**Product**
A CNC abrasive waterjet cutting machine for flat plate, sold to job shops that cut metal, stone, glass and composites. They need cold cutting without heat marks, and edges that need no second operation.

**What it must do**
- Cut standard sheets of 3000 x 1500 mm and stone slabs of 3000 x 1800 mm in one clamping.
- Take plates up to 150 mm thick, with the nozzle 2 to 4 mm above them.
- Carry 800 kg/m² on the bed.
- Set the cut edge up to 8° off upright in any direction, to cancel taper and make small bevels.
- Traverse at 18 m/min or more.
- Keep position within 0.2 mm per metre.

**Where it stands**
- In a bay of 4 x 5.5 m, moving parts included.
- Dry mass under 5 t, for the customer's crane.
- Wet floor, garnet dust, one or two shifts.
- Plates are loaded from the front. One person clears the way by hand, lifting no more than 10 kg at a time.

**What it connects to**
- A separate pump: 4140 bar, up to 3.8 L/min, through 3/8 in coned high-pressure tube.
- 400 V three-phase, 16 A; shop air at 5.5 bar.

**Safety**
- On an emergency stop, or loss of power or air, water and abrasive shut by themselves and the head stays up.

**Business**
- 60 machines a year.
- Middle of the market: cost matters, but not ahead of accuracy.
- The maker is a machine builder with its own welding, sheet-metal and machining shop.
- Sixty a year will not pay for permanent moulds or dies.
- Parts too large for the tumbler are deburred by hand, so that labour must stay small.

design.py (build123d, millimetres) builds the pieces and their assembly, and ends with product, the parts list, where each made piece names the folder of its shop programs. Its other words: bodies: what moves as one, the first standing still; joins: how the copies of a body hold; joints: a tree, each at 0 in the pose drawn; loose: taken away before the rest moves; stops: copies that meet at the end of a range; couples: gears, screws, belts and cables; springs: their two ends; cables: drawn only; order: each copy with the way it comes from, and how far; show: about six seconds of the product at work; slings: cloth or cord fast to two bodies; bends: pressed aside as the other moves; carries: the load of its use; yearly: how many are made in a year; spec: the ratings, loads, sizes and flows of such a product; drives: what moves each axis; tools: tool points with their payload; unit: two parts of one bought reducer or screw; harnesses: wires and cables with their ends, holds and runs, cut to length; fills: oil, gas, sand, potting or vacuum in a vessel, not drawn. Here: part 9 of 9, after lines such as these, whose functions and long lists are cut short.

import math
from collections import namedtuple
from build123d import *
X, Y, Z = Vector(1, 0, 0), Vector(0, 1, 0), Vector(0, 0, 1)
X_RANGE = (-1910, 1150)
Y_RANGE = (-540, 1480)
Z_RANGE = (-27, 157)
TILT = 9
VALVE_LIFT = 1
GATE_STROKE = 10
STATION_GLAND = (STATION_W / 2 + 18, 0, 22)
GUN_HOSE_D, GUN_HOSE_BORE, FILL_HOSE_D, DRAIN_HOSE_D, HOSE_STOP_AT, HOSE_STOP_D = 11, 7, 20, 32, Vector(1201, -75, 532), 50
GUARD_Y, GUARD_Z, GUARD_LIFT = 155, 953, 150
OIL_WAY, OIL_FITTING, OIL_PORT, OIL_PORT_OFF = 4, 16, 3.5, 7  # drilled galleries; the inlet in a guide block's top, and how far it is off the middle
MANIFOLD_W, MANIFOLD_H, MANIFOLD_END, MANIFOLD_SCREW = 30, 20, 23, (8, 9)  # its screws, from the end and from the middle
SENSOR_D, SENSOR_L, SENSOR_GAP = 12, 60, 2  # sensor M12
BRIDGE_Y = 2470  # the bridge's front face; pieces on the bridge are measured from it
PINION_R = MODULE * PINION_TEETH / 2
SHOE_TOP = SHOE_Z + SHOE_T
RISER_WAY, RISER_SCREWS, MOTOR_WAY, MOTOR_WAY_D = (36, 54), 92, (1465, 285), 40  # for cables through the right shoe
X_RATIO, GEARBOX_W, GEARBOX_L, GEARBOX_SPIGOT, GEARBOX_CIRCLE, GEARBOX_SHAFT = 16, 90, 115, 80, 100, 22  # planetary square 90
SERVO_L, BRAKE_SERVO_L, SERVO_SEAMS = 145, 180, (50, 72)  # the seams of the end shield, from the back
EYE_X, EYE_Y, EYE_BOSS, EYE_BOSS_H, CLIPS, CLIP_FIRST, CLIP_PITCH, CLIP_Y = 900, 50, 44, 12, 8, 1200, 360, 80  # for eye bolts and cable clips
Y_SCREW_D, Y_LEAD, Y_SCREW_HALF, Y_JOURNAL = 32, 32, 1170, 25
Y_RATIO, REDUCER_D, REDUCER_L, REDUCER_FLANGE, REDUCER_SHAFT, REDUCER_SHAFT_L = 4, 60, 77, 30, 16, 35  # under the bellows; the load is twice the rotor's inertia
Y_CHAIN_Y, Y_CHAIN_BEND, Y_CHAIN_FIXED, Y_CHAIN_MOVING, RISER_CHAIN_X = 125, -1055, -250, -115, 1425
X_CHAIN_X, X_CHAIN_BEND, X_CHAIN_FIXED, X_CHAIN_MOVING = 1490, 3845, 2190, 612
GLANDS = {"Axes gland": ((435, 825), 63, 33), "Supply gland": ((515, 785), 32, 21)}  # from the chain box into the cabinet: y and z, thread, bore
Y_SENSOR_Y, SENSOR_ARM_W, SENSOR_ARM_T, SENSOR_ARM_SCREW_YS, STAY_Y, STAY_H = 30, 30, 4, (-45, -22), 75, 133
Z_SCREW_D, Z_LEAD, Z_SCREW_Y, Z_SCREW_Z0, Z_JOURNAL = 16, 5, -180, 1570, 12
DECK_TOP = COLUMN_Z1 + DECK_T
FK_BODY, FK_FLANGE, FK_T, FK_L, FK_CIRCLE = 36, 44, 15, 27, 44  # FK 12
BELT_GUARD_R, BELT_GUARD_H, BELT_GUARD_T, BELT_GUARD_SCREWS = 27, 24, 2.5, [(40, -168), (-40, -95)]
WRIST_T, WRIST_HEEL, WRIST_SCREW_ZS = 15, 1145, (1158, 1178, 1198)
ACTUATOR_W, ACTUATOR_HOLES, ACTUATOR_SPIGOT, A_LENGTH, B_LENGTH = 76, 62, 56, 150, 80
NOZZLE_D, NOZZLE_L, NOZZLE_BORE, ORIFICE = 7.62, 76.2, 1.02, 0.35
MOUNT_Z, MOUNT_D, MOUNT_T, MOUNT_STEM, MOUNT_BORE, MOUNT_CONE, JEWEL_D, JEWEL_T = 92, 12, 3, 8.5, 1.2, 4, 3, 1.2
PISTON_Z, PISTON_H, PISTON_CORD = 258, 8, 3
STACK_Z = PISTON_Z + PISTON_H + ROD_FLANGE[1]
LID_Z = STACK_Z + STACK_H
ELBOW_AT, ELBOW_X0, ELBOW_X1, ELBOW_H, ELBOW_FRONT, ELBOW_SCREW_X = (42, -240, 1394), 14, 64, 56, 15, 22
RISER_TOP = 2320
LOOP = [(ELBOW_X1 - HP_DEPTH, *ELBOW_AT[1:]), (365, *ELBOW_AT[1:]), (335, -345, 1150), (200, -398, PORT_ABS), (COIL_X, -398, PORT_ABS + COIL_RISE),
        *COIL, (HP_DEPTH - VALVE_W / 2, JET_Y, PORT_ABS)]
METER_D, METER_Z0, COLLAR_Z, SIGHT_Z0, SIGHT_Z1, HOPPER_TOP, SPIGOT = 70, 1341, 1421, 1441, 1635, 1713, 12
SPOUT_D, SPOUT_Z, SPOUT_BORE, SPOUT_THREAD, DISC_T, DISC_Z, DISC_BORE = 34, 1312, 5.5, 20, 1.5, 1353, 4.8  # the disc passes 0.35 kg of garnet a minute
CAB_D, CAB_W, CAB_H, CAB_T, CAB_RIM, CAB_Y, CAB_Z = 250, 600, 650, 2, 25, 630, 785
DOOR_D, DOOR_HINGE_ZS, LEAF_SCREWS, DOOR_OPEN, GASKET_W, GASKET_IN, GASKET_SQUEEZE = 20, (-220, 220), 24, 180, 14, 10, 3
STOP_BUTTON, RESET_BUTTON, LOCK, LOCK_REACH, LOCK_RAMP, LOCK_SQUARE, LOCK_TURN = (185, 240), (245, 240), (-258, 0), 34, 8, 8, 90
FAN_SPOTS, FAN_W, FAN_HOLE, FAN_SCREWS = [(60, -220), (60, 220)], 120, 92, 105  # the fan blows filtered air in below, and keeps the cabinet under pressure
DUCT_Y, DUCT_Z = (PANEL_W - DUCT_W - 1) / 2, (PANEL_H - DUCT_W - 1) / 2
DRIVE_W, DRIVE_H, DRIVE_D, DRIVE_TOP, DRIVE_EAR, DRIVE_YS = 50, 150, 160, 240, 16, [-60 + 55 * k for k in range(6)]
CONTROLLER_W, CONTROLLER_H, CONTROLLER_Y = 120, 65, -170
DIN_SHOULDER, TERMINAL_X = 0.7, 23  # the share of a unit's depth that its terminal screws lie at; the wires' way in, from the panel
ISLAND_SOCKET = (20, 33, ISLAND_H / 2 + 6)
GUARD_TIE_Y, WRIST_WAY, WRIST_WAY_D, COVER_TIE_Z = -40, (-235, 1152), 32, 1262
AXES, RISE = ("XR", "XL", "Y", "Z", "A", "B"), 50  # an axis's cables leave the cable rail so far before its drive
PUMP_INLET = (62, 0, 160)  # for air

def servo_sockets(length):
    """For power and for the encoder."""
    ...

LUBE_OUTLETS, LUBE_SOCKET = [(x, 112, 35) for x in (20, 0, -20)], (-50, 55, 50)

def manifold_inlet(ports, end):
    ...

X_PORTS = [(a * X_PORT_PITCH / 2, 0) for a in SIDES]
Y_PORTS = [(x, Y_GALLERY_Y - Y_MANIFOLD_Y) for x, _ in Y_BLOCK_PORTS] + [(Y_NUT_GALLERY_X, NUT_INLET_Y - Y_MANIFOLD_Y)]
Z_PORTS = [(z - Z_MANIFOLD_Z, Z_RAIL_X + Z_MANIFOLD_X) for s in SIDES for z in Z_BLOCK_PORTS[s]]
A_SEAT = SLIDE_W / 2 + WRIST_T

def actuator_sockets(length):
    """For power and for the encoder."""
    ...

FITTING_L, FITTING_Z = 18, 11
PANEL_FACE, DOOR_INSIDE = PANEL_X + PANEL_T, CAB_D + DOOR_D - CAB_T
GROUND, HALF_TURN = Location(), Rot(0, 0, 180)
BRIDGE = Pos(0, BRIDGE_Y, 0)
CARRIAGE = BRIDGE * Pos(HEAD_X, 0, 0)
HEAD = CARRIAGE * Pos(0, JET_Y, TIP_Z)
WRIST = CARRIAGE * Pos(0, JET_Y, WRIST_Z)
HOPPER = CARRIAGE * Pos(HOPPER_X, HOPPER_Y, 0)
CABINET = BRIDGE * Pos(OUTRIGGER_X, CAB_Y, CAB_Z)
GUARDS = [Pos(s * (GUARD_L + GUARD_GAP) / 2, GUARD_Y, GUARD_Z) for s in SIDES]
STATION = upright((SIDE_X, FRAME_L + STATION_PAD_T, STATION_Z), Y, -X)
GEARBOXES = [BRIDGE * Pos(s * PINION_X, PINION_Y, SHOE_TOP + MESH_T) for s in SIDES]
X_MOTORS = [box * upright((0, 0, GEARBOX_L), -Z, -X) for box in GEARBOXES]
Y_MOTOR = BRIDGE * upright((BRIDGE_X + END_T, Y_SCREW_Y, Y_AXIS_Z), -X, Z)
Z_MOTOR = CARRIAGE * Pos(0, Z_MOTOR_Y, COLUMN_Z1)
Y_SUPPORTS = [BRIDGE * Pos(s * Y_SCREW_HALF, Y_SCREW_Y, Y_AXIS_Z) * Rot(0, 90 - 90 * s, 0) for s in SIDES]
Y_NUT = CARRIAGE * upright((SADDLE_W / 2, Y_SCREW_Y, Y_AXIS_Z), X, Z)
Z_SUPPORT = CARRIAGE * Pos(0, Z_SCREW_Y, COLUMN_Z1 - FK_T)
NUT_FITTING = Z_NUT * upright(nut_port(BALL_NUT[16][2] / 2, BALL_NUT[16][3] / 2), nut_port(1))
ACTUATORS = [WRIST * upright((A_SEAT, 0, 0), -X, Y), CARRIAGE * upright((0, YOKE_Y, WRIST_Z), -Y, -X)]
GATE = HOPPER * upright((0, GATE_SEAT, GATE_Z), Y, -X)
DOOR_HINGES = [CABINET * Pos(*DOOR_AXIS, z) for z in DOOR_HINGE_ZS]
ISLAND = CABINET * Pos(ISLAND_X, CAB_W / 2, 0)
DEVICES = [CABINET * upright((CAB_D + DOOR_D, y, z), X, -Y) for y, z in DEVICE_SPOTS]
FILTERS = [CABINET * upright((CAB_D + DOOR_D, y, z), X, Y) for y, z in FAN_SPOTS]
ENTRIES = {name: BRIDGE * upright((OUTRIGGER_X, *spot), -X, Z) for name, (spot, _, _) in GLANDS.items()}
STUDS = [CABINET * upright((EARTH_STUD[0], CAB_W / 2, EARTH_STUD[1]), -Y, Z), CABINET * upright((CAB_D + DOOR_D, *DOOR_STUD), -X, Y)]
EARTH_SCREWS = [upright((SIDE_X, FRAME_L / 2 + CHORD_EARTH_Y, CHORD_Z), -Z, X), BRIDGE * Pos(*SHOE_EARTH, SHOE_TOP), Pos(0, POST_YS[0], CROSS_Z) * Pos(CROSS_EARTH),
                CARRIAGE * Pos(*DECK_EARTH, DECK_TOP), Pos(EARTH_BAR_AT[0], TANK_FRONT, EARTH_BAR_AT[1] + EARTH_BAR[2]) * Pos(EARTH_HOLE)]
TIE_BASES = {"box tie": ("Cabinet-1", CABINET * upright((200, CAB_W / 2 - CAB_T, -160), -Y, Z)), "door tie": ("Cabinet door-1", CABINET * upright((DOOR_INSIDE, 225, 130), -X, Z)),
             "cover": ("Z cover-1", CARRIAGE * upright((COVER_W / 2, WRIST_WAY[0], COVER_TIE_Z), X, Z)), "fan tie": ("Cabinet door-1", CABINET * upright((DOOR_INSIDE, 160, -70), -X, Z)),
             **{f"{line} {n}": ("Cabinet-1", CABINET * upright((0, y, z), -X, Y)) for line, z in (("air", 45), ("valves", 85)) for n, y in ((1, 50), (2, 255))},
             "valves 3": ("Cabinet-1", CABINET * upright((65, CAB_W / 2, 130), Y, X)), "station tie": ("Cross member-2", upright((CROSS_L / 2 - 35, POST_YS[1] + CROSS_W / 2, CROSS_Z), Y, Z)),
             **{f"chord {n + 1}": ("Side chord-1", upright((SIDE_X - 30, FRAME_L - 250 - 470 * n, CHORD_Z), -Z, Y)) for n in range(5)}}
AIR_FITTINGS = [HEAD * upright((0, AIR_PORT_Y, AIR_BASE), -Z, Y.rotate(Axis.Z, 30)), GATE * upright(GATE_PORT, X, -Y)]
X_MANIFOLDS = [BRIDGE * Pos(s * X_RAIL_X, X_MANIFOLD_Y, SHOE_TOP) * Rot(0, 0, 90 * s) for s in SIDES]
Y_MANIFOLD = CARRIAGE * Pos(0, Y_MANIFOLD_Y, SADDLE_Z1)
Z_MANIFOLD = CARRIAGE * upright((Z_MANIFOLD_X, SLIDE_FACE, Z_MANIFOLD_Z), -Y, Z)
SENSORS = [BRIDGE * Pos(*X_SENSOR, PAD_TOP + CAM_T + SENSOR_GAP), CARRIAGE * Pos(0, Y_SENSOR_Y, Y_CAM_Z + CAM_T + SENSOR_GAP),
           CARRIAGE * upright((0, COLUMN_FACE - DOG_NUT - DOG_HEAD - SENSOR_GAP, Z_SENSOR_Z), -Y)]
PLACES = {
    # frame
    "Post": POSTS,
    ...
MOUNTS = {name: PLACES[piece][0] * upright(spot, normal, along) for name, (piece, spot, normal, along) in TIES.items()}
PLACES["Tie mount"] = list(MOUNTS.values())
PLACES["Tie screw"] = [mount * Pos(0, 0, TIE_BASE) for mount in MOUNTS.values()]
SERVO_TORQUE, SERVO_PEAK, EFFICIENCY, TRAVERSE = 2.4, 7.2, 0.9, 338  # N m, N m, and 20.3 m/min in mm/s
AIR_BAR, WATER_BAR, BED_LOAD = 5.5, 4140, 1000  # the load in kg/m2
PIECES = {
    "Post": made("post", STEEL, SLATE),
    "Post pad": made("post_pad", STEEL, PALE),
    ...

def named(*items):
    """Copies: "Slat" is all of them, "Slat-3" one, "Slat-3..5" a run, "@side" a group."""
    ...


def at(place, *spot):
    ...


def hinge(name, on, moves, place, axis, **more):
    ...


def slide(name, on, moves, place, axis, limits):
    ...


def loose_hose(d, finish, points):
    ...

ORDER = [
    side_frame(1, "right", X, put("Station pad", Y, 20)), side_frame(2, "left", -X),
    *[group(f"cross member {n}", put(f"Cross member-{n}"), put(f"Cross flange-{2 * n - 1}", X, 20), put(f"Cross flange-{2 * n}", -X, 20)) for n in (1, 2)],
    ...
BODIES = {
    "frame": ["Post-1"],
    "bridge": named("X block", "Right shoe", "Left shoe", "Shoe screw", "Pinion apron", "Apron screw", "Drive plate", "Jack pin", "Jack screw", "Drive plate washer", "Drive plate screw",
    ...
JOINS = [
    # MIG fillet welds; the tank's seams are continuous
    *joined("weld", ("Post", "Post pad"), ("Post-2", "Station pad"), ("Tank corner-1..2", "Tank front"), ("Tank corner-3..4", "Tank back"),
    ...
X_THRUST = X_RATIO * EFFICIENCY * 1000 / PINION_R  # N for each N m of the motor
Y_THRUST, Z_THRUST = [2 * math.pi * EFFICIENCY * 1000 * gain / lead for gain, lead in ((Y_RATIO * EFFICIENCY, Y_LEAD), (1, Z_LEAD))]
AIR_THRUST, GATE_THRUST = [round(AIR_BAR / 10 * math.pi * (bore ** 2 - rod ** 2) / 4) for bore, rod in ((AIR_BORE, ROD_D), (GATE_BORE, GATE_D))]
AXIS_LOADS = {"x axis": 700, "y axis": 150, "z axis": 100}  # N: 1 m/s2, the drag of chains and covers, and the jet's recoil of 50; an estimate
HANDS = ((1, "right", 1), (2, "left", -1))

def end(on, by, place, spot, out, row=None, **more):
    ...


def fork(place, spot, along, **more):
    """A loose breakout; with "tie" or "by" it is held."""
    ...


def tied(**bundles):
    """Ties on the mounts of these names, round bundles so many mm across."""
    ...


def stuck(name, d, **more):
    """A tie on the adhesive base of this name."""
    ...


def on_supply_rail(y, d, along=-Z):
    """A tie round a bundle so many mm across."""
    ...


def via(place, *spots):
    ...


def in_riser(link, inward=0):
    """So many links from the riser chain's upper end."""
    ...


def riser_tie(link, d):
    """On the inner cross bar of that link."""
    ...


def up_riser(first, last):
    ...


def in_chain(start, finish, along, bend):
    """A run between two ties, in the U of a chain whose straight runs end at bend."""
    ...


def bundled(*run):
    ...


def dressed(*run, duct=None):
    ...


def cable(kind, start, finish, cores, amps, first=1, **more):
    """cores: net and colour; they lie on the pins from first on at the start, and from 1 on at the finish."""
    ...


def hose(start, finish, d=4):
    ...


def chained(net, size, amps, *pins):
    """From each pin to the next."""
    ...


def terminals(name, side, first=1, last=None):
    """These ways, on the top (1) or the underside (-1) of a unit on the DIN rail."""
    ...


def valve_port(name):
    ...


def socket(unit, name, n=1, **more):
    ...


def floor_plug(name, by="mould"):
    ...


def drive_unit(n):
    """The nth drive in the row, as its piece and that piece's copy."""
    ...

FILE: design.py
def drive_socket(n, name, **more):
    unit, copy = drive_unit(n)
    return socket(unit, name, copy, keyed="a marker with the drive's number", **more)


def wrist_sockets(axis, place, length, **more):
    return {f"{axis} {name}": end(f"{axis} actuator-1", plug, place, spot, X, **more) for name, plug, spot in zip(("motor", "encoder"), ("M17 4", "M12 8"), actuator_sockets(length))}


def motor_sockets(axis, on, place, length, pins=4, leaves=None):
    """leaves: the way of the cables from angled plugs."""
    return {f"{axis} {name}": end(on, f"M17 {count}", place, spot, Y, keyed=f"the {name} insert's own key", **({"exit": list(leaves)} if leaves else {}))
            for name, count, spot in zip(("motor", "encoder"), (pins, 6), servo_sockets(length))}


def phases(axis):
    return [(f"{axis} U", "brown"), (f"{axis} V", "black"), (f"{axis} W", "grey"), ("PE", "green-yellow")]


def signals(axis, *names):
    return [(f"{axis} {name}", colour) for name, colour in zip(names, ("white", "brown", "green", "yellow", "grey", "pink"))]


WIRE_X = PANEL_FACE + TERMINAL_X  # the wires' plane in the cabinet
SERVO_AXES, WRIST_AXES = AXES[:4], AXES[4:]
ON_THE_BENCH, AFTER_PANEL = "Board screw-1", "Earth nut-1"
POWER, WRIST_POWER, CONTROL, EARTH, BOND = "1.5 mm2 black", "1 mm2 violet", "0.5 mm2 blue", "1.5 mm2 green-yellow", "6 mm2 green-yellow flex"
(AXES_Y, AXES_Z), (SUPPLY_Y, _) = [(y - CAB_Y, z - CAB_Z) for (y, z), _, _ in GLANDS.values()]
LUBRICATOR, BRUSHES = PLACES["Lubricator"][0], PLACES["Oil brush"]
CHORD_TIES = [name for name in TIE_BASES if name.startswith("chord")]

SUPPLY_HARNESS = {
    "name": "Supply", "after": AFTER_PANEL,
    "ends": {"shop": floor_plug("Mains plug"), "air": floor_plug("Air cock", "fitting"), "console": floor_plug("Data plug"), "pump": floor_plug("Stop plug"),
             "frame": end("Earth screw-1", "ring M6", EARTH_SCREWS[0], (0, 0, 0), -X, Z),
             "mains": terminals("Main switch", 1), "enable": terminals("Terminal strip", 1, 5), "earth": terminals("Terminal strip", 1, 3, 3), "inlet": valve_port("inlet"),
             "data": socket("Controller", "data"), "station": end("Stop station-1", "lead", STATION, STATION_GLAND, X), "station loop": terminals("Field terminals", 1, 4)},
    "holds": {**tied(anchor=21, shelf=21, panel=7), "floor": fork(GROUND, (1600, 2055, 10), X), "knee": fork(GROUND, (X_CHAIN_X + 3, 2115, 24), Y),
              "gland": fork(ENTRIES["Supply gland"], (0, 0, 0), -Z, by="Supply gland-1"),
              "mains tie": on_supply_rail(-60, 10), "strip tie": on_supply_rail(-120, 12), "loop tie": on_supply_rail(-144, 6, -Y - Z), "drop": fork(GROUND, (1200, 2110, 140), Z),
              **{name: stuck(name, 8) for name in ("air 1", "air 2")}, **{name: stuck(name, 6) for name in ("station tie", *CHORD_TIES)}},
    "runs": [*[[name, length, "floor"] for name, length in (("shop", 255), ("air", 266), ("console", 279), ("pump", 293))], ["floor", 150, [1520, 2062, 14], "knee", 51, "anchor"],
             ["station", 275, [1185, 4385, 590], "station tie", 495, [1178, 4355, 205], [1190, 4230, 195], CHORD_TIES[0]], *[[a, 471, b] for a, b in zip(CHORD_TIES, CHORD_TIES[1:])],
             [CHORD_TIES[-1], 205, [1225, 2150, 220], "drop"], ["frame", 150, [1222, 2113, 225], "drop"],
             {"via": ["drop", 605, [1135, 2095, 50], [1130, 2050, 9], [1210, 2035, 7], [1400, 2048, 7], [1470, 2072, 14], "knee"], "cover": "grey sleeve"},
             in_chain("anchor", "shelf", Y, X_CHAIN_BEND), ["shelf", 107, at(MOUNTS["shelf"], -24, 0, 22), "gland"],
             ["shelf", 315, *via(BRIDGE, (1462, 520, 775), (1452, 505, 815), (1475, 580, 832)), "air 1", 206, "air 2", 165, *via(CABINET, (0, 320, 25)), "inlet"],
             ["gland", 126, *via(CABINET, (50, SUPPLY_Y + 22, -12)), "mains tie", 64, "mains"], ["gland", 105, *via(CABINET, (48, SUPPLY_Y, -16)), "strip tie", 79, "enable"], ["strip tie", 85, "earth"],
             ["gland", 120, *via(CABINET, (56, SUPPLY_Y - 3, -20)), "loop tie", 88, "station loop"], ["gland", 110, *via(CABINET, (52, SUPPLY_Y + 6, 25)), "panel", 90, "data"]],
    "wires": [["PE", "frame.1", "earth.1", BOND]],

    "cables": [cable("4x2.5 chain cable", "shop", "mains", [("L1", "brown"), ("L2", "black"), ("L3", "grey"), ("PE", "green-yellow")], 6),
               cable("6x0.5 chain cable", "pump", "enable", signals("console", "pump in", "pump out", "stop 1 in", "stop 1 out", "stop 2 in", "stop 2 out"), 0.1),
               cable("4x0.5 chain cable", "station", "station loop", zip([f"{to} stop {k} in" for k in (1, 2) for to in ("rear", "console")], ("white", "brown", "green", "yellow")), 0.05),
               {"kind": "Cat6 chain cable", "d": 6.5, "from": "console", "to": "data"}, hose("air", "inlet", 8)],
}

AXES_HARNESS = {
    "name": "Axes", "after": AFTER_PANEL,
    "ends": {"board": {"board": "Interface board-1", "ref": "J3", "fitted_in_place": True},
             **{f"{axis} drive": drive_socket(n, "drive", fitted_in_place=True) for n, axis in enumerate(AXES, 1)},
             **{f"{axis} feedback": drive_socket(n, "feedback", fitted_in_place=True) for n, axis in enumerate(AXES, 1)},
             "earth": terminals("Terminal strip", 1, 1, 2), "water air": valve_port("water air"), "gate air": valve_port("gate air"),
             "valves": terminals("Field terminals", 1, 1, 3), "coils": end("Valve island-1", "M12 4", ISLAND, ISLAND_SOCKET, Z),
             "Y outlet": end("Y manifold-1", "fitting", Y_MANIFOLD, manifold_inlet(Y_PORTS, -1), -X), "Z manifold": end("Z manifold-1", "fitting", Z_MANIFOLD, manifold_inlet(Z_PORTS, -1), -X),
             "bond": end("Earth screw-2", "ring M6", EARTH_SCREWS[1], (0, 0, 0), -Y, Z), "deck bond": end("Earth screw-4", "ring M6", EARTH_SCREWS[3], (0, 0, 0), X, Z),
             **motor_sockets("XR", "X motor-1", X_MOTORS[0], SERVO_L, leaves=-Z), **motor_sockets("XL", "X motor-2", X_MOTORS[1], SERVO_L, leaves=Z),
             **motor_sockets("Y", "Y motor-1", Y_MOTOR, SERVO_L), **motor_sockets("Z", "Z motor-1", Z_MOTOR, BRAKE_SERVO_L, 6),
             **wrist_sockets("A", ACTUATORS[0], A_LENGTH, exit=list(Z)), **wrist_sockets("B", ACTUATORS[1], B_LENGTH),
             **{f"{axis} switch": end(f"End switch-{n}", "lead", place, (0, 0, SENSOR_L), Z) for n, (axis, place) in enumerate(zip("XYZ", SENSORS), 1)},
             "lubricator": end("Lubricator-1", "M12 4", LUBRICATOR, LUBE_SOCKET, -X),
             "left oil": end("Lubricator-1", "fitting", LUBRICATOR, LUBE_OUTLETS[0], Y), "carriage oil": end("Lubricator-1", "fitting", LUBRICATOR, LUBE_OUTLETS[2], Y),
             "left manifold": end("X manifold-2", "fitting", X_MANIFOLDS[1], manifold_inlet(X_PORTS, 1), X), "Y manifold": end("Y manifold-1", "fitting", Y_MANIFOLD, manifold_inlet(Y_PORTS, 1), X),
             "water valve": end("Air fitting-1", "fitting", AIR_FITTINGS[0], (FITTING_L, 0, FITTING_Z), X),
             "gate": end("Air fitting-2", "fitting", AIR_FITTINGS[1], (FITTING_L, 0, FITTING_Z), X, after="Hopper screw-2")},
    "holds": {**tied(**{f"{axis} rail": d for axis, d in zip(AXES, (27, 25, 22, 19, 15, 11))}), "earth tie": on_supply_rail(-168, 10), "valves tie": on_supply_rail(-192, 5),
              **{f"valves {n}": stuck(f"valves {n}", 9) for n in (1, 2, 3)},
              "gland": fork(ENTRIES["Axes gland"], (0, 0, 0), -Z, by="Axes gland-1"), "inside": fork(CABINET, (45, AXES_Y, AXES_Z), X),
              "box": fork(BRIDGE, (1462, 350, 830), Y), "hole": fork(BRIDGE, (*MOTOR_WAY, SHOE_TOP + 10), Z),
              **tied(top=22, deck=22, neck=18.5, back=5, end=11, **{f"clip {n + 1}": 11 for n in range(CLIPS)}, **{f"slide {n + 1}": d for n, d in enumerate((17.5, 17, 15.5, 11.5))},
                     **dict.fromkeys(("shoe 1", "shoe 2", "shoe 3", "left leg", "saddle 1", "saddle 2"), 4)),
              "riser Y": riser_tie(37.5, 27), "riser left": riser_tie(31.5, 25), "riser oil": fork(BRIDGE, in_riser(19.5), X),
              "Y fork": fork(BRIDGE, (1512, 115, 1345), Z), "Z fork": fork(CARRIAGE, (22, 122, 1798), Z),
              **{name: fork(PLACES["Sensor arm"][0], (SENSOR_ARM_W / 2 + 5, STAY_Y - SENSOR_ARM_T / 2, z), Z, tie="Sensor arm-1") for name, z in (("upper stay", STAY_H - 12), ("lower stay", 48))},
              "cover": stuck("cover", 4, after="Hopper screw-2"),
              "guard": fork(CARRIAGE, (0, GUARD_TIE_Y, DECK_TOP + BELT_GUARD_H + BELT_GUARD_T + 8.5), Y, tie="Belt guard-1"),
              "wrist": fork(CARRIAGE, (A_SEAT - WRIST_T / 2, WRIST_WAY[0] + 6, WRIST_WAY[1]), (3, -1, 0))},
    "runs": [
        # in the cabinet
        ["board", 125, *via(CABINET, (85, AXES_Y + 45, 70), (80, AXES_Y + 10, 48)), "inside"], ["inside", 125, *via(CABINET, (70, AXES_Y + 16, 5)), "earth tie", 88, *via(CABINET, (44, -158, -98)), "earth"],
        ["inside", 120, *via(CABINET, (70, AXES_Y, 5)), "valves tie", 79, "valves"],
        ["inside", 145, *via(CABINET, (95, AXES_Y + 25, 22)), "XR rail"], *[[f"{a} rail", 55, f"{b} rail"] for a, b in zip(AXES, AXES[1:])],
        *[[f"{axis} rail", 108, f"{axis} drive"] for axis in AXES], *[[f"{axis} rail", 125, f"{axis} feedback"] for axis in AXES],
        # through the chain box, back to the valve island, and onto the right shoe
        ["inside", 45, "gland", 130, "box"], ["box", 150, *via(BRIDGE, (1464, 297, 850)), "hole"],
        ["box", 352, *via(BRIDGE, (1456, 440, 862), (1490, 570, 872)), "valves 1", 206, "valves 2", 145, *via(CABINET, (-4, 312, 110)), "valves 3"],
        ["valves 3", 145, "water air"], ["valves 3", 160, "gate air"], ["valves 3", 120, "coils"],
        *[["hole", 285, *via(BRIDGE, (1455, 300, 985), (1400 + x, 372 + x, 1050)), name] for name, x in (("XR motor", -10), ("XR encoder", 5))],
        ["hole", 115, *via(BRIDGE, (1470, 315, 955)), "bond"],
        ["hole", 135, *via(BRIDGE, (1460, 315, 958)), "shoe 1", 112, "shoe 2", 130, *via(BRIDGE, (1262, 424, 940)), "shoe 3", 120, *via(BRIDGE, (1208, 330, 955)), "X switch"],
        # up the riser chain
        bundled("box", 642, *via(BRIDGE, (1455, 230, 828), (1432, 150, 850)), *up_riser(42, 38), "riser Y"),
        bundled("riser Y", 340, *up_riser(36, 32), "riser left", 690, *up_riser(30, 20), "riser oil", 1130, *up_riser(18, 0), "top"),
        ["riser Y", 125, *via(BRIDGE, in_riser(36.5, 9), in_riser(36, 19)), "Y fork"], ["Y fork", 130, "Y motor"], ["Y fork", 110, "Y encoder"],
        ["carriage oil", 445, *via(BRIDGE, (1125, 192, 1465), (1075, 188, 1550), (1010, 145, 1580), in_riser(21, -19)), "riser oil"],
        ["riser left", 380, *via(BRIDGE, in_riser(30.5, 9), in_riser(30, 19), (1425, 150, 1503), (1385, 182, 1495)), "back", 270, *via(BRIDGE, (1090, 165, 1480), (1045, 100, 1445)), "lubricator"],
        # along the bridge's top, and down its left end
        ["riser left", 365, *via(BRIDGE, in_riser(29.7, -3), in_riser(29, -19), (1350, 105, 1585), (1290, CLIP_Y, 1565)), "clip 1"],
        ["left oil", 420, *via(BRIDGE, (1225, 195, 1465), (1280, 188, 1550), (1290, 125, 1585), (1260, CLIP_Y, 1565)), "clip 1"],
        *[[f"clip {n}", CLIP_PITCH + 1, f"clip {n + 1}"] for n in range(1, CLIPS)],
        [f"clip {CLIPS}", 194, *via(BRIDGE, (-1378, CLIP_Y - 5, 1540), (-1415, CLIP_Y - 3, 1495)), "end"],
        *[["end", 450, *via(BRIDGE, (-1412, 150, 1320), (-1385 + x, 290, 1280)), name] for name, x in (("XL motor", -8), ("XL encoder", 12))],
        ["end", 174, "left leg", 505, *via(BRIDGE, (-1397, 205, 1085), (-1300, 240, 1025), (-1262, 280, 945)), "left manifold"],
        # to the carriage
        in_chain("top", "deck", X, Y_CHAIN_BEND), ["deck", 145, *via(CARRIAGE, (15, 122, 1872)), "Z fork"], ["Z fork", 126, "Z motor"], ["Z fork", 128, "Z encoder"],
        ["Z fork", 146, *via(CARRIAGE, (36, 100, 1730)), "upper stay", 74, "lower stay"], ["upper stay", 95, "Y switch"],
        ["lower stay", 125, "saddle 1", 200, *via(CARRIAGE, (-40, -40, 1572), (-115, -48, 1568)), "Y outlet"], ["lower stay", 135, "saddle 2", 110, *via(CARRIAGE, (125, -62, 1564)), "Y manifold"],
        # in a loop under the cover to the slide, and on to wrist and hopper
        ["deck", 115, "neck", 90, *via(CARRIAGE, (1, -14, 1907)), "guard"], ["neck", 58, "deck bond"],
        {"via": ["guard", 625, *via(CARRIAGE, (-8, -170, 1915), (-18, -255, 1860), (-20, -240, 1680)), "slide 1"], "cover": "spiral"},
        ["slide 1", 168, *via(CARRIAGE, (-6, -262, 1410)), "Z switch"], ["slide 2", 118, *via(CARRIAGE, (-35, -216, 1288)), "Z manifold"],
        ["slide 1", 161, "slide 2", 101, "slide 3", 105, "slide 4", 56, "wrist"], ["wrist", 120, "A motor"], ["wrist", 150, "A encoder"],
        ["wrist", 135, *via(CARRIAGE, (108, -236, 1185)), "cover", 115, "gate"],
        *[["slide 3", length, *via(CARRIAGE, (-60, -214, z), (-130, y, z - 8), (-175, y, 1120)), name] for name, y, z, length in (("B motor", -205, 1185, 345), ("B encoder", -188, 1195, 360))],
        ["slide 2", 265, *via(CARRIAGE, (-42, -240, 1260), (-42, -232, 1195), (-28, -240, 1155)), "water valve"]],
    "wires": [["PE", "earth.1", "bond.1", BOND], ["PE", "earth.2", "deck bond.1", "4 mm2 green-yellow flex"]],
    "cables": [*[cable("4x0.75 screened chain cable orange", f"{axis} drive", f"{axis} motor", phases(axis), 2) for axis in AXES[:3]],
               cable("6x0.75 screened chain cable orange", "Z drive", "Z motor", phases("Z") + signals("Z", "brake +", "brake -"), 2),
               *[cable(f"6x{size} screened {kind} cable", f"{axis} feedback", f"{axis} encoder", signals(axis, "5V", "0V", "clock +", "clock -", "data +", "data -"), 0.15)
                 for kind, size, axes in (("chain", 0.14, SERVO_AXES), ("robot", 0.25, WRIST_AXES)) for axis in axes],
               *[cable("4x0.75 screened robot cable", f"{axis} drive", f"{axis} motor", phases(axis), amps) for axis, amps in zip(WRIST_AXES, (2.6, 1.3))],
               cable("2x0.5 cable", "board", "lubricator", [("V24", "brown"), ("OIL", "blue")], 0.4),
               *[cable("3x0.25 chain cable", "board", f"{axis} switch", [("V24", "brown"), (f"END_{axis}", "black"), ("0V", "blue")], 0.02, 3 * n) for n, axis in enumerate("XYZ", 1)],
               cable("3x0.34 cable", "valves", "coils", [("valve supply", "brown"), ("WATER", "black"), ("GATE", "blue")], 0.1), hose("Y outlet", "Z manifold"),
               hose("water air", "water valve"), hose("gate air", "gate"), hose("left oil", "left manifold"), hose("carriage oil", "Y manifold")],
}

OIL_HARNESSES = [
    {"name": "Right oil line", "after": AFTER_PANEL, "holds": tied(**{"right leg": 4}), "cables": [hose("pump", "manifold")],
     "ends": {"pump": end("Lubricator-1", "fitting", LUBRICATOR, LUBE_OUTLETS[1], Y), "manifold": end("X manifold-1", "fitting", X_MANIFOLDS[0], manifold_inlet(X_PORTS, -1), -X)},
     "runs": [["pump", 265, *via(BRIDGE, (1178, 172, 1385)), "right leg", 335, *via(BRIDGE, (1240, 245, 1030), (1268, 280, 945)), "manifold"]]},
    {"name": "Z nut's oil line", "after": "Way guard screw-4", "cables": [hose("manifold", "nut")],
     "ends": {"manifold": end("Z manifold-1", "fitting", Z_MANIFOLD, (0, 0, MANIFOLD_H + OIL_FITTING), Z), "nut": end("Oil fitting-1", "fitting", NUT_FITTING, (0, 0, OIL_FITTING), Z)},
     "runs": [["manifold", 250, *via(CARRIAGE, (-50, -262, 1500), (-54, -235, 1630)), "nut"]]},
    *[{"name": f"{hand.title()} rack's oil line", "after": f"Oil brush-{n}", "runs": [["manifold", 95, "brush"]], "cables": [hose("manifold", "brush")],
       "ends": {"manifold": end(f"X manifold-{n}", "fitting", X_MANIFOLDS[n - 1], (0, 0, MANIFOLD_H + OIL_FITTING), Z, after="Manifold screw-1"),
                "brush": end(f"Oil brush-{n}", "fitting", BRUSHES[n - 1], (0, 0, OIL_FITTING), Z)}}
      for n, hand, _ in HANDS]]

# The ducts' wires run down the left side, along the bottom, up the right side and back along the top
LOW_ENDS = {"field": terminals("Field terminals", -1), "terminals": terminals("Terminal strip", -1), "switch": terminals("Main switch", -1), "breaker": terminals("Breaker", -1),
            "contactor": terminals("Contactor", -1), "supply": terminals("Power supply", -1), "safety": socket("Safety relay", "contacts"), "wrist supply": terminals("Wrist supply", -1)}
DRIVE_NUMBERS = range(len(DRIVE_YS), 0, -1)
WRIST_NUMBERS, SERVO_NUMBERS = DRIVE_NUMBERS[:len(WRIST_AXES)], DRIVE_NUMBERS[len(WRIST_AXES):]
TAP = 14  # a branch leaves the duct's bundle so far before its terminals
LOW_TAPS = {name: unit["at"][1] - BRIDGE_Y - CAB_Y - TAP for name, unit in LOW_ENDS.items()}
DUCT_TAPS = [*[(f"{name} tap", (y, -DUCT_Z), Y, "Bottom") for name, y in LOW_TAPS.items()], ("door tap", (DUCT_Y, -245), Z, "Right"),
             *[(f"drive {n} tap", (DRIVE_YS[n - 1], DUCT_Z), Y, "Top") for n in DRIVE_NUMBERS]]


def corner(side, level):
    """Round the open corner between two ducts."""
    return at(CABINET, WIRE_X, side * (DUCT_Y - 5), level * (DUCT_Z - 5))


CABINET_HARNESS = {
    "name": "Cabinet", "after": ON_THE_BENCH,
    "ends": {"board": {"board": "Interface board-1", "ref": "J1"}, **LOW_ENDS, **{f"mains {n}": drive_socket(n, "mains", mm2=3, exit=list(-X)) for n in DRIVE_NUMBERS},
             **{f"logic {n}": drive_socket(n, "logic", exit=list(-X)) for n in DRIVE_NUMBERS},
             "controller": socket("Controller", "supply", exit=list(-X)), "reset": end("Reset button-1", "screw", DEVICES[3], (0, 9, -36), Y, X, pitch=4),
             "box": end("Earth stud-1", "ring M6", STUDS[0], (0, 0, CAB_T), Y, Z, after=AFTER_PANEL), "door": end("Earth stud-2", "ring M6", STUDS[1], (0, 0, CAB_T), Y, Z),
             "stop": end("Stop button-1", "screw", DEVICES[0], (0, 9, -36), Y, X, pitch=4), "fan": end("Filter fan-1", "lead", FILTERS[0], (FAN_HOLE / 2, -30, -20), X)},
    "holds": {**{name: fork(CABINET, (WIRE_X, *spot), along) for name, spot, along, _ in DUCT_TAPS}, "wall": fork(CABINET, (105, 286, -215), X),
              **{name: stuck(name, d) for name, d in (("box tie", 7), ("door tie", 7), ("fan tie", 4))}},
    "runs": [dressed("board", 486, *via(CABINET, (70, -224, 112), (64, -248, 105), (WIRE_X, -DUCT_Y, 75), (WIRE_X, -DUCT_Y, -250)), corner(-1, -1), "field tap", duct="Left"),
             *[dressed(f"{name} tap", length, name) for name, length in zip(LOW_ENDS, (83, 83, 71, 69, 71, 52, 0, 52))],
             *[dressed(a, round(math.dist(here, there)), b, duct=duct) for (a, here, _, duct), (b, there, _, following) in zip(DUCT_TAPS, DUCT_TAPS[1:]) if duct == following],
             dressed("wrist supply tap", 90, corner(1, -1), "door tap", duct="Bottom"), dressed("door tap", 561, corner(1, 1), f"drive {len(DRIVE_YS)} tap", duct="Right"),
             *[dressed(f"drive {n} tap", length, at(CABINET, WIRE_X + 8, DRIVE_YS[n - 1] + y, DRIVE_TOP + 15), f"{kind} {n}")
               for n in DRIVE_NUMBERS for kind, y, length in (("mains", 7, 102), ("logic", -8, 105))],
             dressed("drive 1 tap", 163, *via(CABINET, (WIRE_X, CONTROLLER_Y + 50, DUCT_Z), (WIRE_X + 8, CONTROLLER_Y + 42, DRIVE_TOP + 15)), "controller"),
             dressed("door tap", 82, *via(CABINET, (58, 278, -220)), "wall"), ["wall", 60, "box"], ["wall", 140, *via(CABINET, (185, 282, -205)), "box tie"],
             {"via": ["box tie", 350, *via(CABINET, (215, 235, -10)), "door tie"], "cover": "spiral"}, *[["door tie", length, name] for name, length in (("door", 65), ("stop", 118), ("reset", 110))],
             ["door tie", 310, *via(CABINET, (255, 195, 165), (256, 163, 110)), "fan tie", 215, "fan"]],
    "wires": [*[wire for k in (1, 2, 3) for wire in (*chained(f"L{k} switched", POWER, 6, f"switch.{k}", f"breaker.{k}"),
                                                     *chained(f"L{k} drives", POWER, 5, f"wrist supply.{k}", f"contactor.{k}", *[f"mains {n}.{k}" for n in SERVO_NUMBERS]))],
              *[wire for k, net in ((1, "+48V"), (2, "48V return")) for wire in chained(net, WRIST_POWER, 4, f"wrist supply.{4 + k}", *[f"mains {n}.{k}" for n in WRIST_NUMBERS])],
              *chained("PE", "2.5 mm2 green-yellow", 0, "switch.4", "terminals.1"), *chained("PE", EARTH, 0, "terminals.2", *[f"mains {n}.3" for n in WRIST_NUMBERS], *[f"mains {n}.4" for n in SERVO_NUMBERS]),
              *chained("PE", EARTH, 0, "terminals.3", "box.1", "door.1"), *chained("PE", EARTH, 0, "terminals.4", "supply.7", "wrist supply.4"),
              *chained("+24V", CONTROL, 3, "supply.1", *[f"logic {n}.1" for n in DRIVE_NUMBERS], "controller.1"), *chained("0V", CONTROL, 3, "supply.4", *[f"logic {n}.2" for n in DRIVE_NUMBERS], "controller.2"),
              *chained("+24V", CONTROL, 0.7, "board.1", "supply.2", "fan.1"), *chained("0V", CONTROL, 0.7, "board.2", "supply.5", "fan.2"),
              *chained("+24V", CONTROL, 0.5, "safety.1", "supply.3", "safety.7"), ["+24V", "supply.1", "safety.13", CONTROL, 0.2], *chained("0V", CONTROL, 0.3, "safety.2", "supply.6", "contactor.5"),
              ["reset 1", "safety.11", "reset.1", CONTROL, 0.05], ["reset 2", "reset.2", "contactor.6", CONTROL, 0.05], ["reset 3", "contactor.7", "safety.12", CONTROL, 0.05],
              *chained("safe 1", CONTROL, 0.4, "contactor.4", "safety.8", *[f"logic {n}.3" for n in DRIVE_NUMBERS]), *chained("safe 2", CONTROL, 0.2, "safety.14", *[f"logic {n}.4" for n in DRIVE_NUMBERS]),
              ["V24", "board.3", "safety.15", CONTROL, 0.1], ["valve supply", "safety.16", "field.1", CONTROL, 0.1],
              *[[net, f"board.{4 + n}", f"field.{2 + n}", CONTROL, 0.1] for n, net in enumerate(("WATER", "GATE"))],
              ["console pump in", "terminals.5", "safety.9", CONTROL, 0.1], ["PUMP_A", "safety.10", "board.6", CONTROL, 0.1], ["PUMP_B", "board.7", "terminals.6", CONTROL, 0.1],
              *[wire for k in (1, 2) for wire in ([f"stop {k}", f"safety.{1 + 2 * k}", f"stop.{2 * k - 1}", CONTROL, 0.05], [f"rear stop {k} in", f"stop.{2 * k}", f"field.{2 + 2 * k}", CONTROL, 0.05],
                                                  [f"console stop {k} in", f"field.{3 + 2 * k}", f"terminals.{5 + 2 * k}", CONTROL, 0.05],
                                                  [f"console stop {k} out", f"terminals.{6 + 2 * k}", f"safety.{2 + 2 * k}", CONTROL, 0.05])]],
}

BUS_OUTLETS = [socket("Controller", "out"), *[drive_socket(n, "out") for n in range(1, len(DRIVE_YS))]]
LINK_HARNESSES = [
    {"name": "Mains links", "after": ON_THE_BENCH,
     "ends": {"breaker": terminals("Breaker", 1), "contactor": terminals("Contactor", 1, 1, 3), "supply": terminals("Power supply", 1)},
     "runs": [["breaker", 115, at(CABINET, WIRE_X, 24, -80), "contactor"], ["contactor", 130, at(CABINET, WIRE_X, 84, -70), "supply"]],
     "wires": [wire for k in (1, 2, 3) for wire in chained(f"L{k} fused", POWER, 6, f"breaker.{k}", f"contactor.{k}", f"supply.{k}")]},
    {"name": "Controller ribbon", "after": AFTER_PANEL, "runs": [["board", 55, "controller"]], "cables": [{"kind": "ribbon 10-way", "from": "board", "to": "controller", "amps": 0.02}],
     "ends": {"board": {"board": "Interface board-1", "ref": "J2", "exit": list(Z)}, "controller": socket("Controller", "board", exit=list(-X))}},
    *[{"name": f"Field bus {n}", "after": AFTER_PANEL, "runs": [["out", 90 if n > 1 else 140, "in"]], "cables": [{"kind": "Cat6 patch cable", "d": 4, "from": "out", "to": "in"}],
       "ends": {"out": outlet, "in": drive_socket(n, "in")}} for n, outlet in enumerate(BUS_OUTLETS, 1)]]

TANK_HARNESSES = [
    {"name": "Tank bond", "after": "Earth screw-5", "runs": [["tank", 90, "frame"]], "wires": [["PE", "tank.1", "frame.1", BOND]],
     "ends": {"tank": end("Earth screw-5", "ring M6", EARTH_SCREWS[4], (0, 0, 0), -Y, Z), "frame": end("Earth screw-3", "ring M6", EARTH_SCREWS[2], (0, 0, 0), -X, Z)}},
    {"name": "Float pump's air line", "after": "Pump plug-1",
     "ends": {"pump": end("Level pump-1", "fitting", PLACES["Level pump"][0], PUMP_INLET, X), "plug": floor_plug("Pump plug", "fitting")},
     "runs": [["pump", 1500, [520, 3550, 1020], [600, 3620, 975], [650, 3700, 950], [660, 3770, 760], [520, 3800, 200], [470, 3920, 14], "plug"]],
     "cables": [hose("plug", "pump", 8)]}]

product = {
    "name": "CNC abrasive waterjet cutting machine",
    "yearly": 60,
    "pieces": PIECES,
    "bodies": BODIES,
    "joins": JOINS,
    "joints": [
        slide("x axis", "frame", "bridge", PLACES["X block"][0], Y, X_RANGE),
        slide("y axis", "bridge", "carriage", PLACES["Y block"][0], X, Y_RANGE),
        slide("z axis", "carriage", "slide", PLACES["Z block"][0], Z, Z_RANGE),
        hinge("a axis", "slide", "yoke", WRIST, X, range=[-TILT, TILT]),
        hinge("b axis", "yoke", "head", WRIST, Y, range=[-TILT, TILT]),
        slide("water valve", "head", "needle", HEAD * Pos(0, 0, PISTON_Z), Z, (0, VALVE_LIFT)),
        slide("abrasive gate", "slide", "gate", GATE, Y, (0, GATE_STROKE)),
        *[hinge(f"{hand} pinion", "bridge", f"{hand} pinion", GEARBOXES[n - 1], Z) for n, hand, _ in HANDS],
        *[hinge(f"{hand} rotor", "bridge", f"{hand} rotor", X_MOTORS[n - 1], Z) for n, hand, _ in HANDS],
        hinge("y screw", "bridge", "y screw", Y_SUPPORTS[0], X),
        hinge("y rotor", "bridge", "y rotor", Y_MOTOR, X),
        hinge("z screw", "carriage", "z screw", Z_SUPPORT, Z),
        hinge("z rotor", "carriage", "z rotor", Z_MOTOR, Z),
        *[{**slide(f"{hand} guard", "frame", f"{hand} guard", GUARDS[n - 1], Z, (0, GUARD_LIFT)), "loose": True} for n, hand, _ in HANDS],
        hinge("cabinet door", "bridge", "door", DOOR_HINGES[0], Z, range=[0, DOOR_OPEN], holds_by="hand", after={"door lock": LOCK_TURN}),
        hinge("door lock", "door", "latch", DEVICES[2], X, range=[0, LOCK_TURN], holds_by=["Lock spindle-1", "Door lock-1"]),
    ],
    "stops": [{"joint": joint, "at": limit, "between": pair} for joint, limit, pair in (
        ("x axis", X_RANGE[0], ["Right shoe-1", "Buffer-1"]), ("x axis", X_RANGE[1], ["Right shoe-1", "Buffer-2"]),
        ("y axis", Y_RANGE[0], ["Saddle-1", "Buffer-6"]), ("y axis", Y_RANGE[1], ["Saddle-1", "Buffer-5"]),
        ("z axis", Z_RANGE[0], ["Z nut block-1", "Z stop-1"]), ("z axis", Z_RANGE[1], ["Z nut block-1", "Z stop-3"]),
        ("water valve", 0, ["Needle-1", "Valve seat-1"]), ("water valve", VALVE_LIFT, ["Piston rod-1", "Air lid-1"]),
        ("abrasive gate", 0, ["Gate rod-1", "Gate cylinder-1"]), ("abrasive gate", GATE_STROKE, ["Gate rod-1", "Gate cylinder-1"]),
        *[(f"{hand} guard", 0, [f"Guard bracket-{2 * n}", "Tank front-1"]) for n, hand, _ in HANDS],
        ("cabinet door", 0, ["Door seal-1", "Cabinet-1"]), ("cabinet door", DOOR_OPEN, ["Door leaf-1", "Cabinet leaf-1"]),
        ("door lock", 0, ["Lock cam-1", "Door lock-1"]), ("door lock", LOCK_TURN, ["Lock cam-1", "Door lock-1"]))],
    "couples": [
        *[{"follows": f"{hand} pinion", "drive": "x axis", "ratio": s * math.degrees(1 / PINION_R), "between": [f"Pinion-{n}", f"Rack-{n}"], "unit": True} for n, hand, s in HANDS],
        *[{"follows": f"{hand} rotor", "drive": f"{hand} pinion", "ratio": X_RATIO, "between": [f"Gearbox input-{n}", f"Gearbox output-{n}"], "unit": True} for n, hand, _ in HANDS],
        {"follows": "y screw", "drive": "y axis", "ratio": -360 / Y_LEAD, "between": ["Y ball screw-1", "Y ball nut-1"], "unit": True},
        {"follows": "y rotor", "drive": "y screw", "ratio": Y_RATIO, "between": ["Y gearbox input-1", "Y gearbox output-1"], "unit": True},
        {"follows": "z screw", "drive": "z axis", "ratio": -360 / Z_LEAD, "between": ["Z ball screw-1", "Z ball nut-1"], "unit": True},
        {"follows": "z rotor", "drive": "z screw", "between": ["Motor pulley-1", "Screw pulley-1"], "belt": "Z belt-1"},
    ],
    "drives": [
        {"joint": "x axis", "by": ["X motor-1", "X motor shaft-1"], "rated": round(2 * SERVO_TORQUE * X_THRUST), "peak": round(2 * SERVO_PEAK * X_THRUST), "speed": TRAVERSE, "brake": False},
        {"joint": "y axis", "by": ["Y motor-1", "Y motor shaft-1"], "rated": round(SERVO_TORQUE * Y_THRUST), "peak": round(SERVO_PEAK * Y_THRUST), "speed": TRAVERSE, "brake": False},
        {"joint": "z axis", "by": ["Z motor-1", "Z motor shaft-1"], "rated": round(SERVO_TORQUE * Z_THRUST), "peak": round(SERVO_PEAK * Z_THRUST), "speed": 80, "brake": True},
        {"joint": "a axis", "by": ["A actuator-1", "A output-1"], "rated": 11, "peak": 28, "speed": 90, "brake": False},
        {"joint": "b axis", "by": ["B actuator-1", "B output-1"], "rated": 8, "peak": 18, "speed": 90, "brake": False},
        {"joint": "water valve", "by": ["Air cylinder-1", "Air piston-1"], "rated": AIR_THRUST, "peak": AIR_THRUST, "speed": 20, "brake": False},
        {"joint": "abrasive gate", "by": ["Gate cylinder-1", "Gate rod-1"], "rated": GATE_THRUST, "peak": GATE_THRUST, "speed": 100, "brake": False},
    ],
    "springs": [
        {"copy": "Spring stack-1", "from": ["needle", at(HEAD, 0, 0, STACK_Z)], "to": ["head", at(HEAD, 0, 0, LID_Z)]},
        {"copy": "Pressure loop-1", "from": ["slide", at(CARRIAGE, *LOOP[0])], "to": ["head", at(CARRIAGE, *LOOP[-1])]},
    ],
    "slings": [["Left front bellows-1", "frame", "bridge"], ["Left rear bellows-1", "frame", "bridge"], ["Right bridge bellows-1", "bridge", "carriage"], ["Left bridge bellows-1", "bridge", "carriage"],
               ["Floor chain-1", "frame", "bridge"], ["Bridge chain-1", "bridge", "carriage"], ["Abrasive hose-1", "slide", "head"]],
    "bends": [["Pinch tube-1", "Gate rod-1"]],
    "harnesses": [SUPPLY_HARNESS, AXES_HARNESS, *OIL_HARNESSES, CABINET_HARNESS, *LINK_HARNESSES, *TANK_HARNESSES],
    "cables": [
        loose_hose(FILL_HOSE_D, "#6b5a52 rubber", [(1090, 260, 900), (1075, 195, 952), (1012, 135, 960), (998, 65, 920), (1000, 15, 830), (1016, 5, 690), (1056, 5, 515), (1088, 5, 340), (1085, 5, 210),
                                                   (1035, 5, 95), (900, 15, 10), (555, 62, 10), (165, 130, 10), (-210, 130, 10), (-530, 30, 10), (-860, -150, 10), (-1130, -195, 10), (-1345, -190, 10)]),
    ],
    "tools": [{"on": "Mixing tube-1", "at": at(HEAD), "payload_kg": 0}],
    "carries": [{"on": named("Slat-4..53"), "newtons": round(BED_LOAD * 3 * 2 * 9.81)}],
    "fills": [{"in": "Tank floor-1", "of": "water", "litres": 5600}],
    "order": ORDER,

    "show": [
        {"move": {"z axis": 120}, "seconds": 0.6},
        {"move": {"x axis": -1200, "y axis": -200}, "seconds": 1.2},
        {"move": {"z axis": 0, "water valve": VALVE_LIFT, "abrasive gate": GATE_STROKE}, "seconds": 0.6},
        {"move": {"y axis": 750, "b axis": 5}, "seconds": 1},
        {"move": {"x axis": 0, "a axis": 5, "b axis": 0}, "seconds": 1.2},
        {"move": {"z axis": 120, "a axis": 0, "water valve": 0, "abrasive gate": 0}, "seconds": 0.5},
        {"move": {"x axis": 800, "y axis": 0, "right guard": GUARD_LIFT, "left guard": GUARD_LIFT}, "seconds": 1.3},
    ],
    "spec": {
        "size": [3380, 4610, 2345],
        "grams": 9500000,
        "volts": 400,
        "watts": 3500,
        "mates": [["Right rail pad-1", "rail bed 25"], ["Column-1", "rail bed 15"], ["Right bridge end-1", "servo 80 input"],
                  *[[f"Drive plate-{n}", "planetary square 90 mount", at(GEARBOXES[n - 1]), list(Z)] for n, _, _ in HANDS], ["Left shoe-1", "flange block 25 table"],
                  ["Deck-1", "FK 12 mount", at(Z_SUPPORT, 0, 0, FK_T), list(-Z)],
                  ["Saddle-1", "nut housing 32", at(Y_NUT), list(X)], ["Z nut block-1", "nut housing 16"], ["Bridge-1", "BK 25 base"], ["Tank socket-1", "G1 port"], ["Hopper head-1", "G1/4 port"],
                  ["Sensor arm-1", "sensor bracket M12"], ["Cabinet door-1", "22 hole"]],
        "loads": [{"in": copy, "bar": WATER_BAR} for copy in named("Pressure riser", "Valve body", "Inlet tube")] + [{"in": "Air cylinder-1", "bar": AIR_BAR}],
        "flows": [{"of": "water", "bar": WATER_BAR, "in": at(CARRIAGE, *ELBOW_AT[:2], RISER_TOP - 5), "out": at(HEAD, 0, 0, MOUNT_Z - 4), "open": {"water valve": VALVE_LIFT},
                   "shut": {"water valve": 0}, "bore": ORIFICE},
                  {"of": "garnet", "bar": 0, "in": at(HOPPER, 0, 0, HOPPER_TOP), "out": at(HOPPER, 0, 0, SPOUT_Z), "open": {"abrasive gate": GATE_STROKE}, "shut": {"abrasive gate": 0},
                   "bore": DISC_BORE}],
        "work": [{"drive": axis, "by": "motor", "out": axis, "travel": limits[1] - limits[0], "newtons": AXIS_LOADS[axis], "rated": round(SERVO_TORQUE * thrust)}
                 for axis, limits, thrust in (("x axis", X_RANGE, 2 * X_THRUST), ("y axis", Y_RANGE, Y_THRUST), ("z axis", Z_RANGE, Z_THRUST))],
    },
}
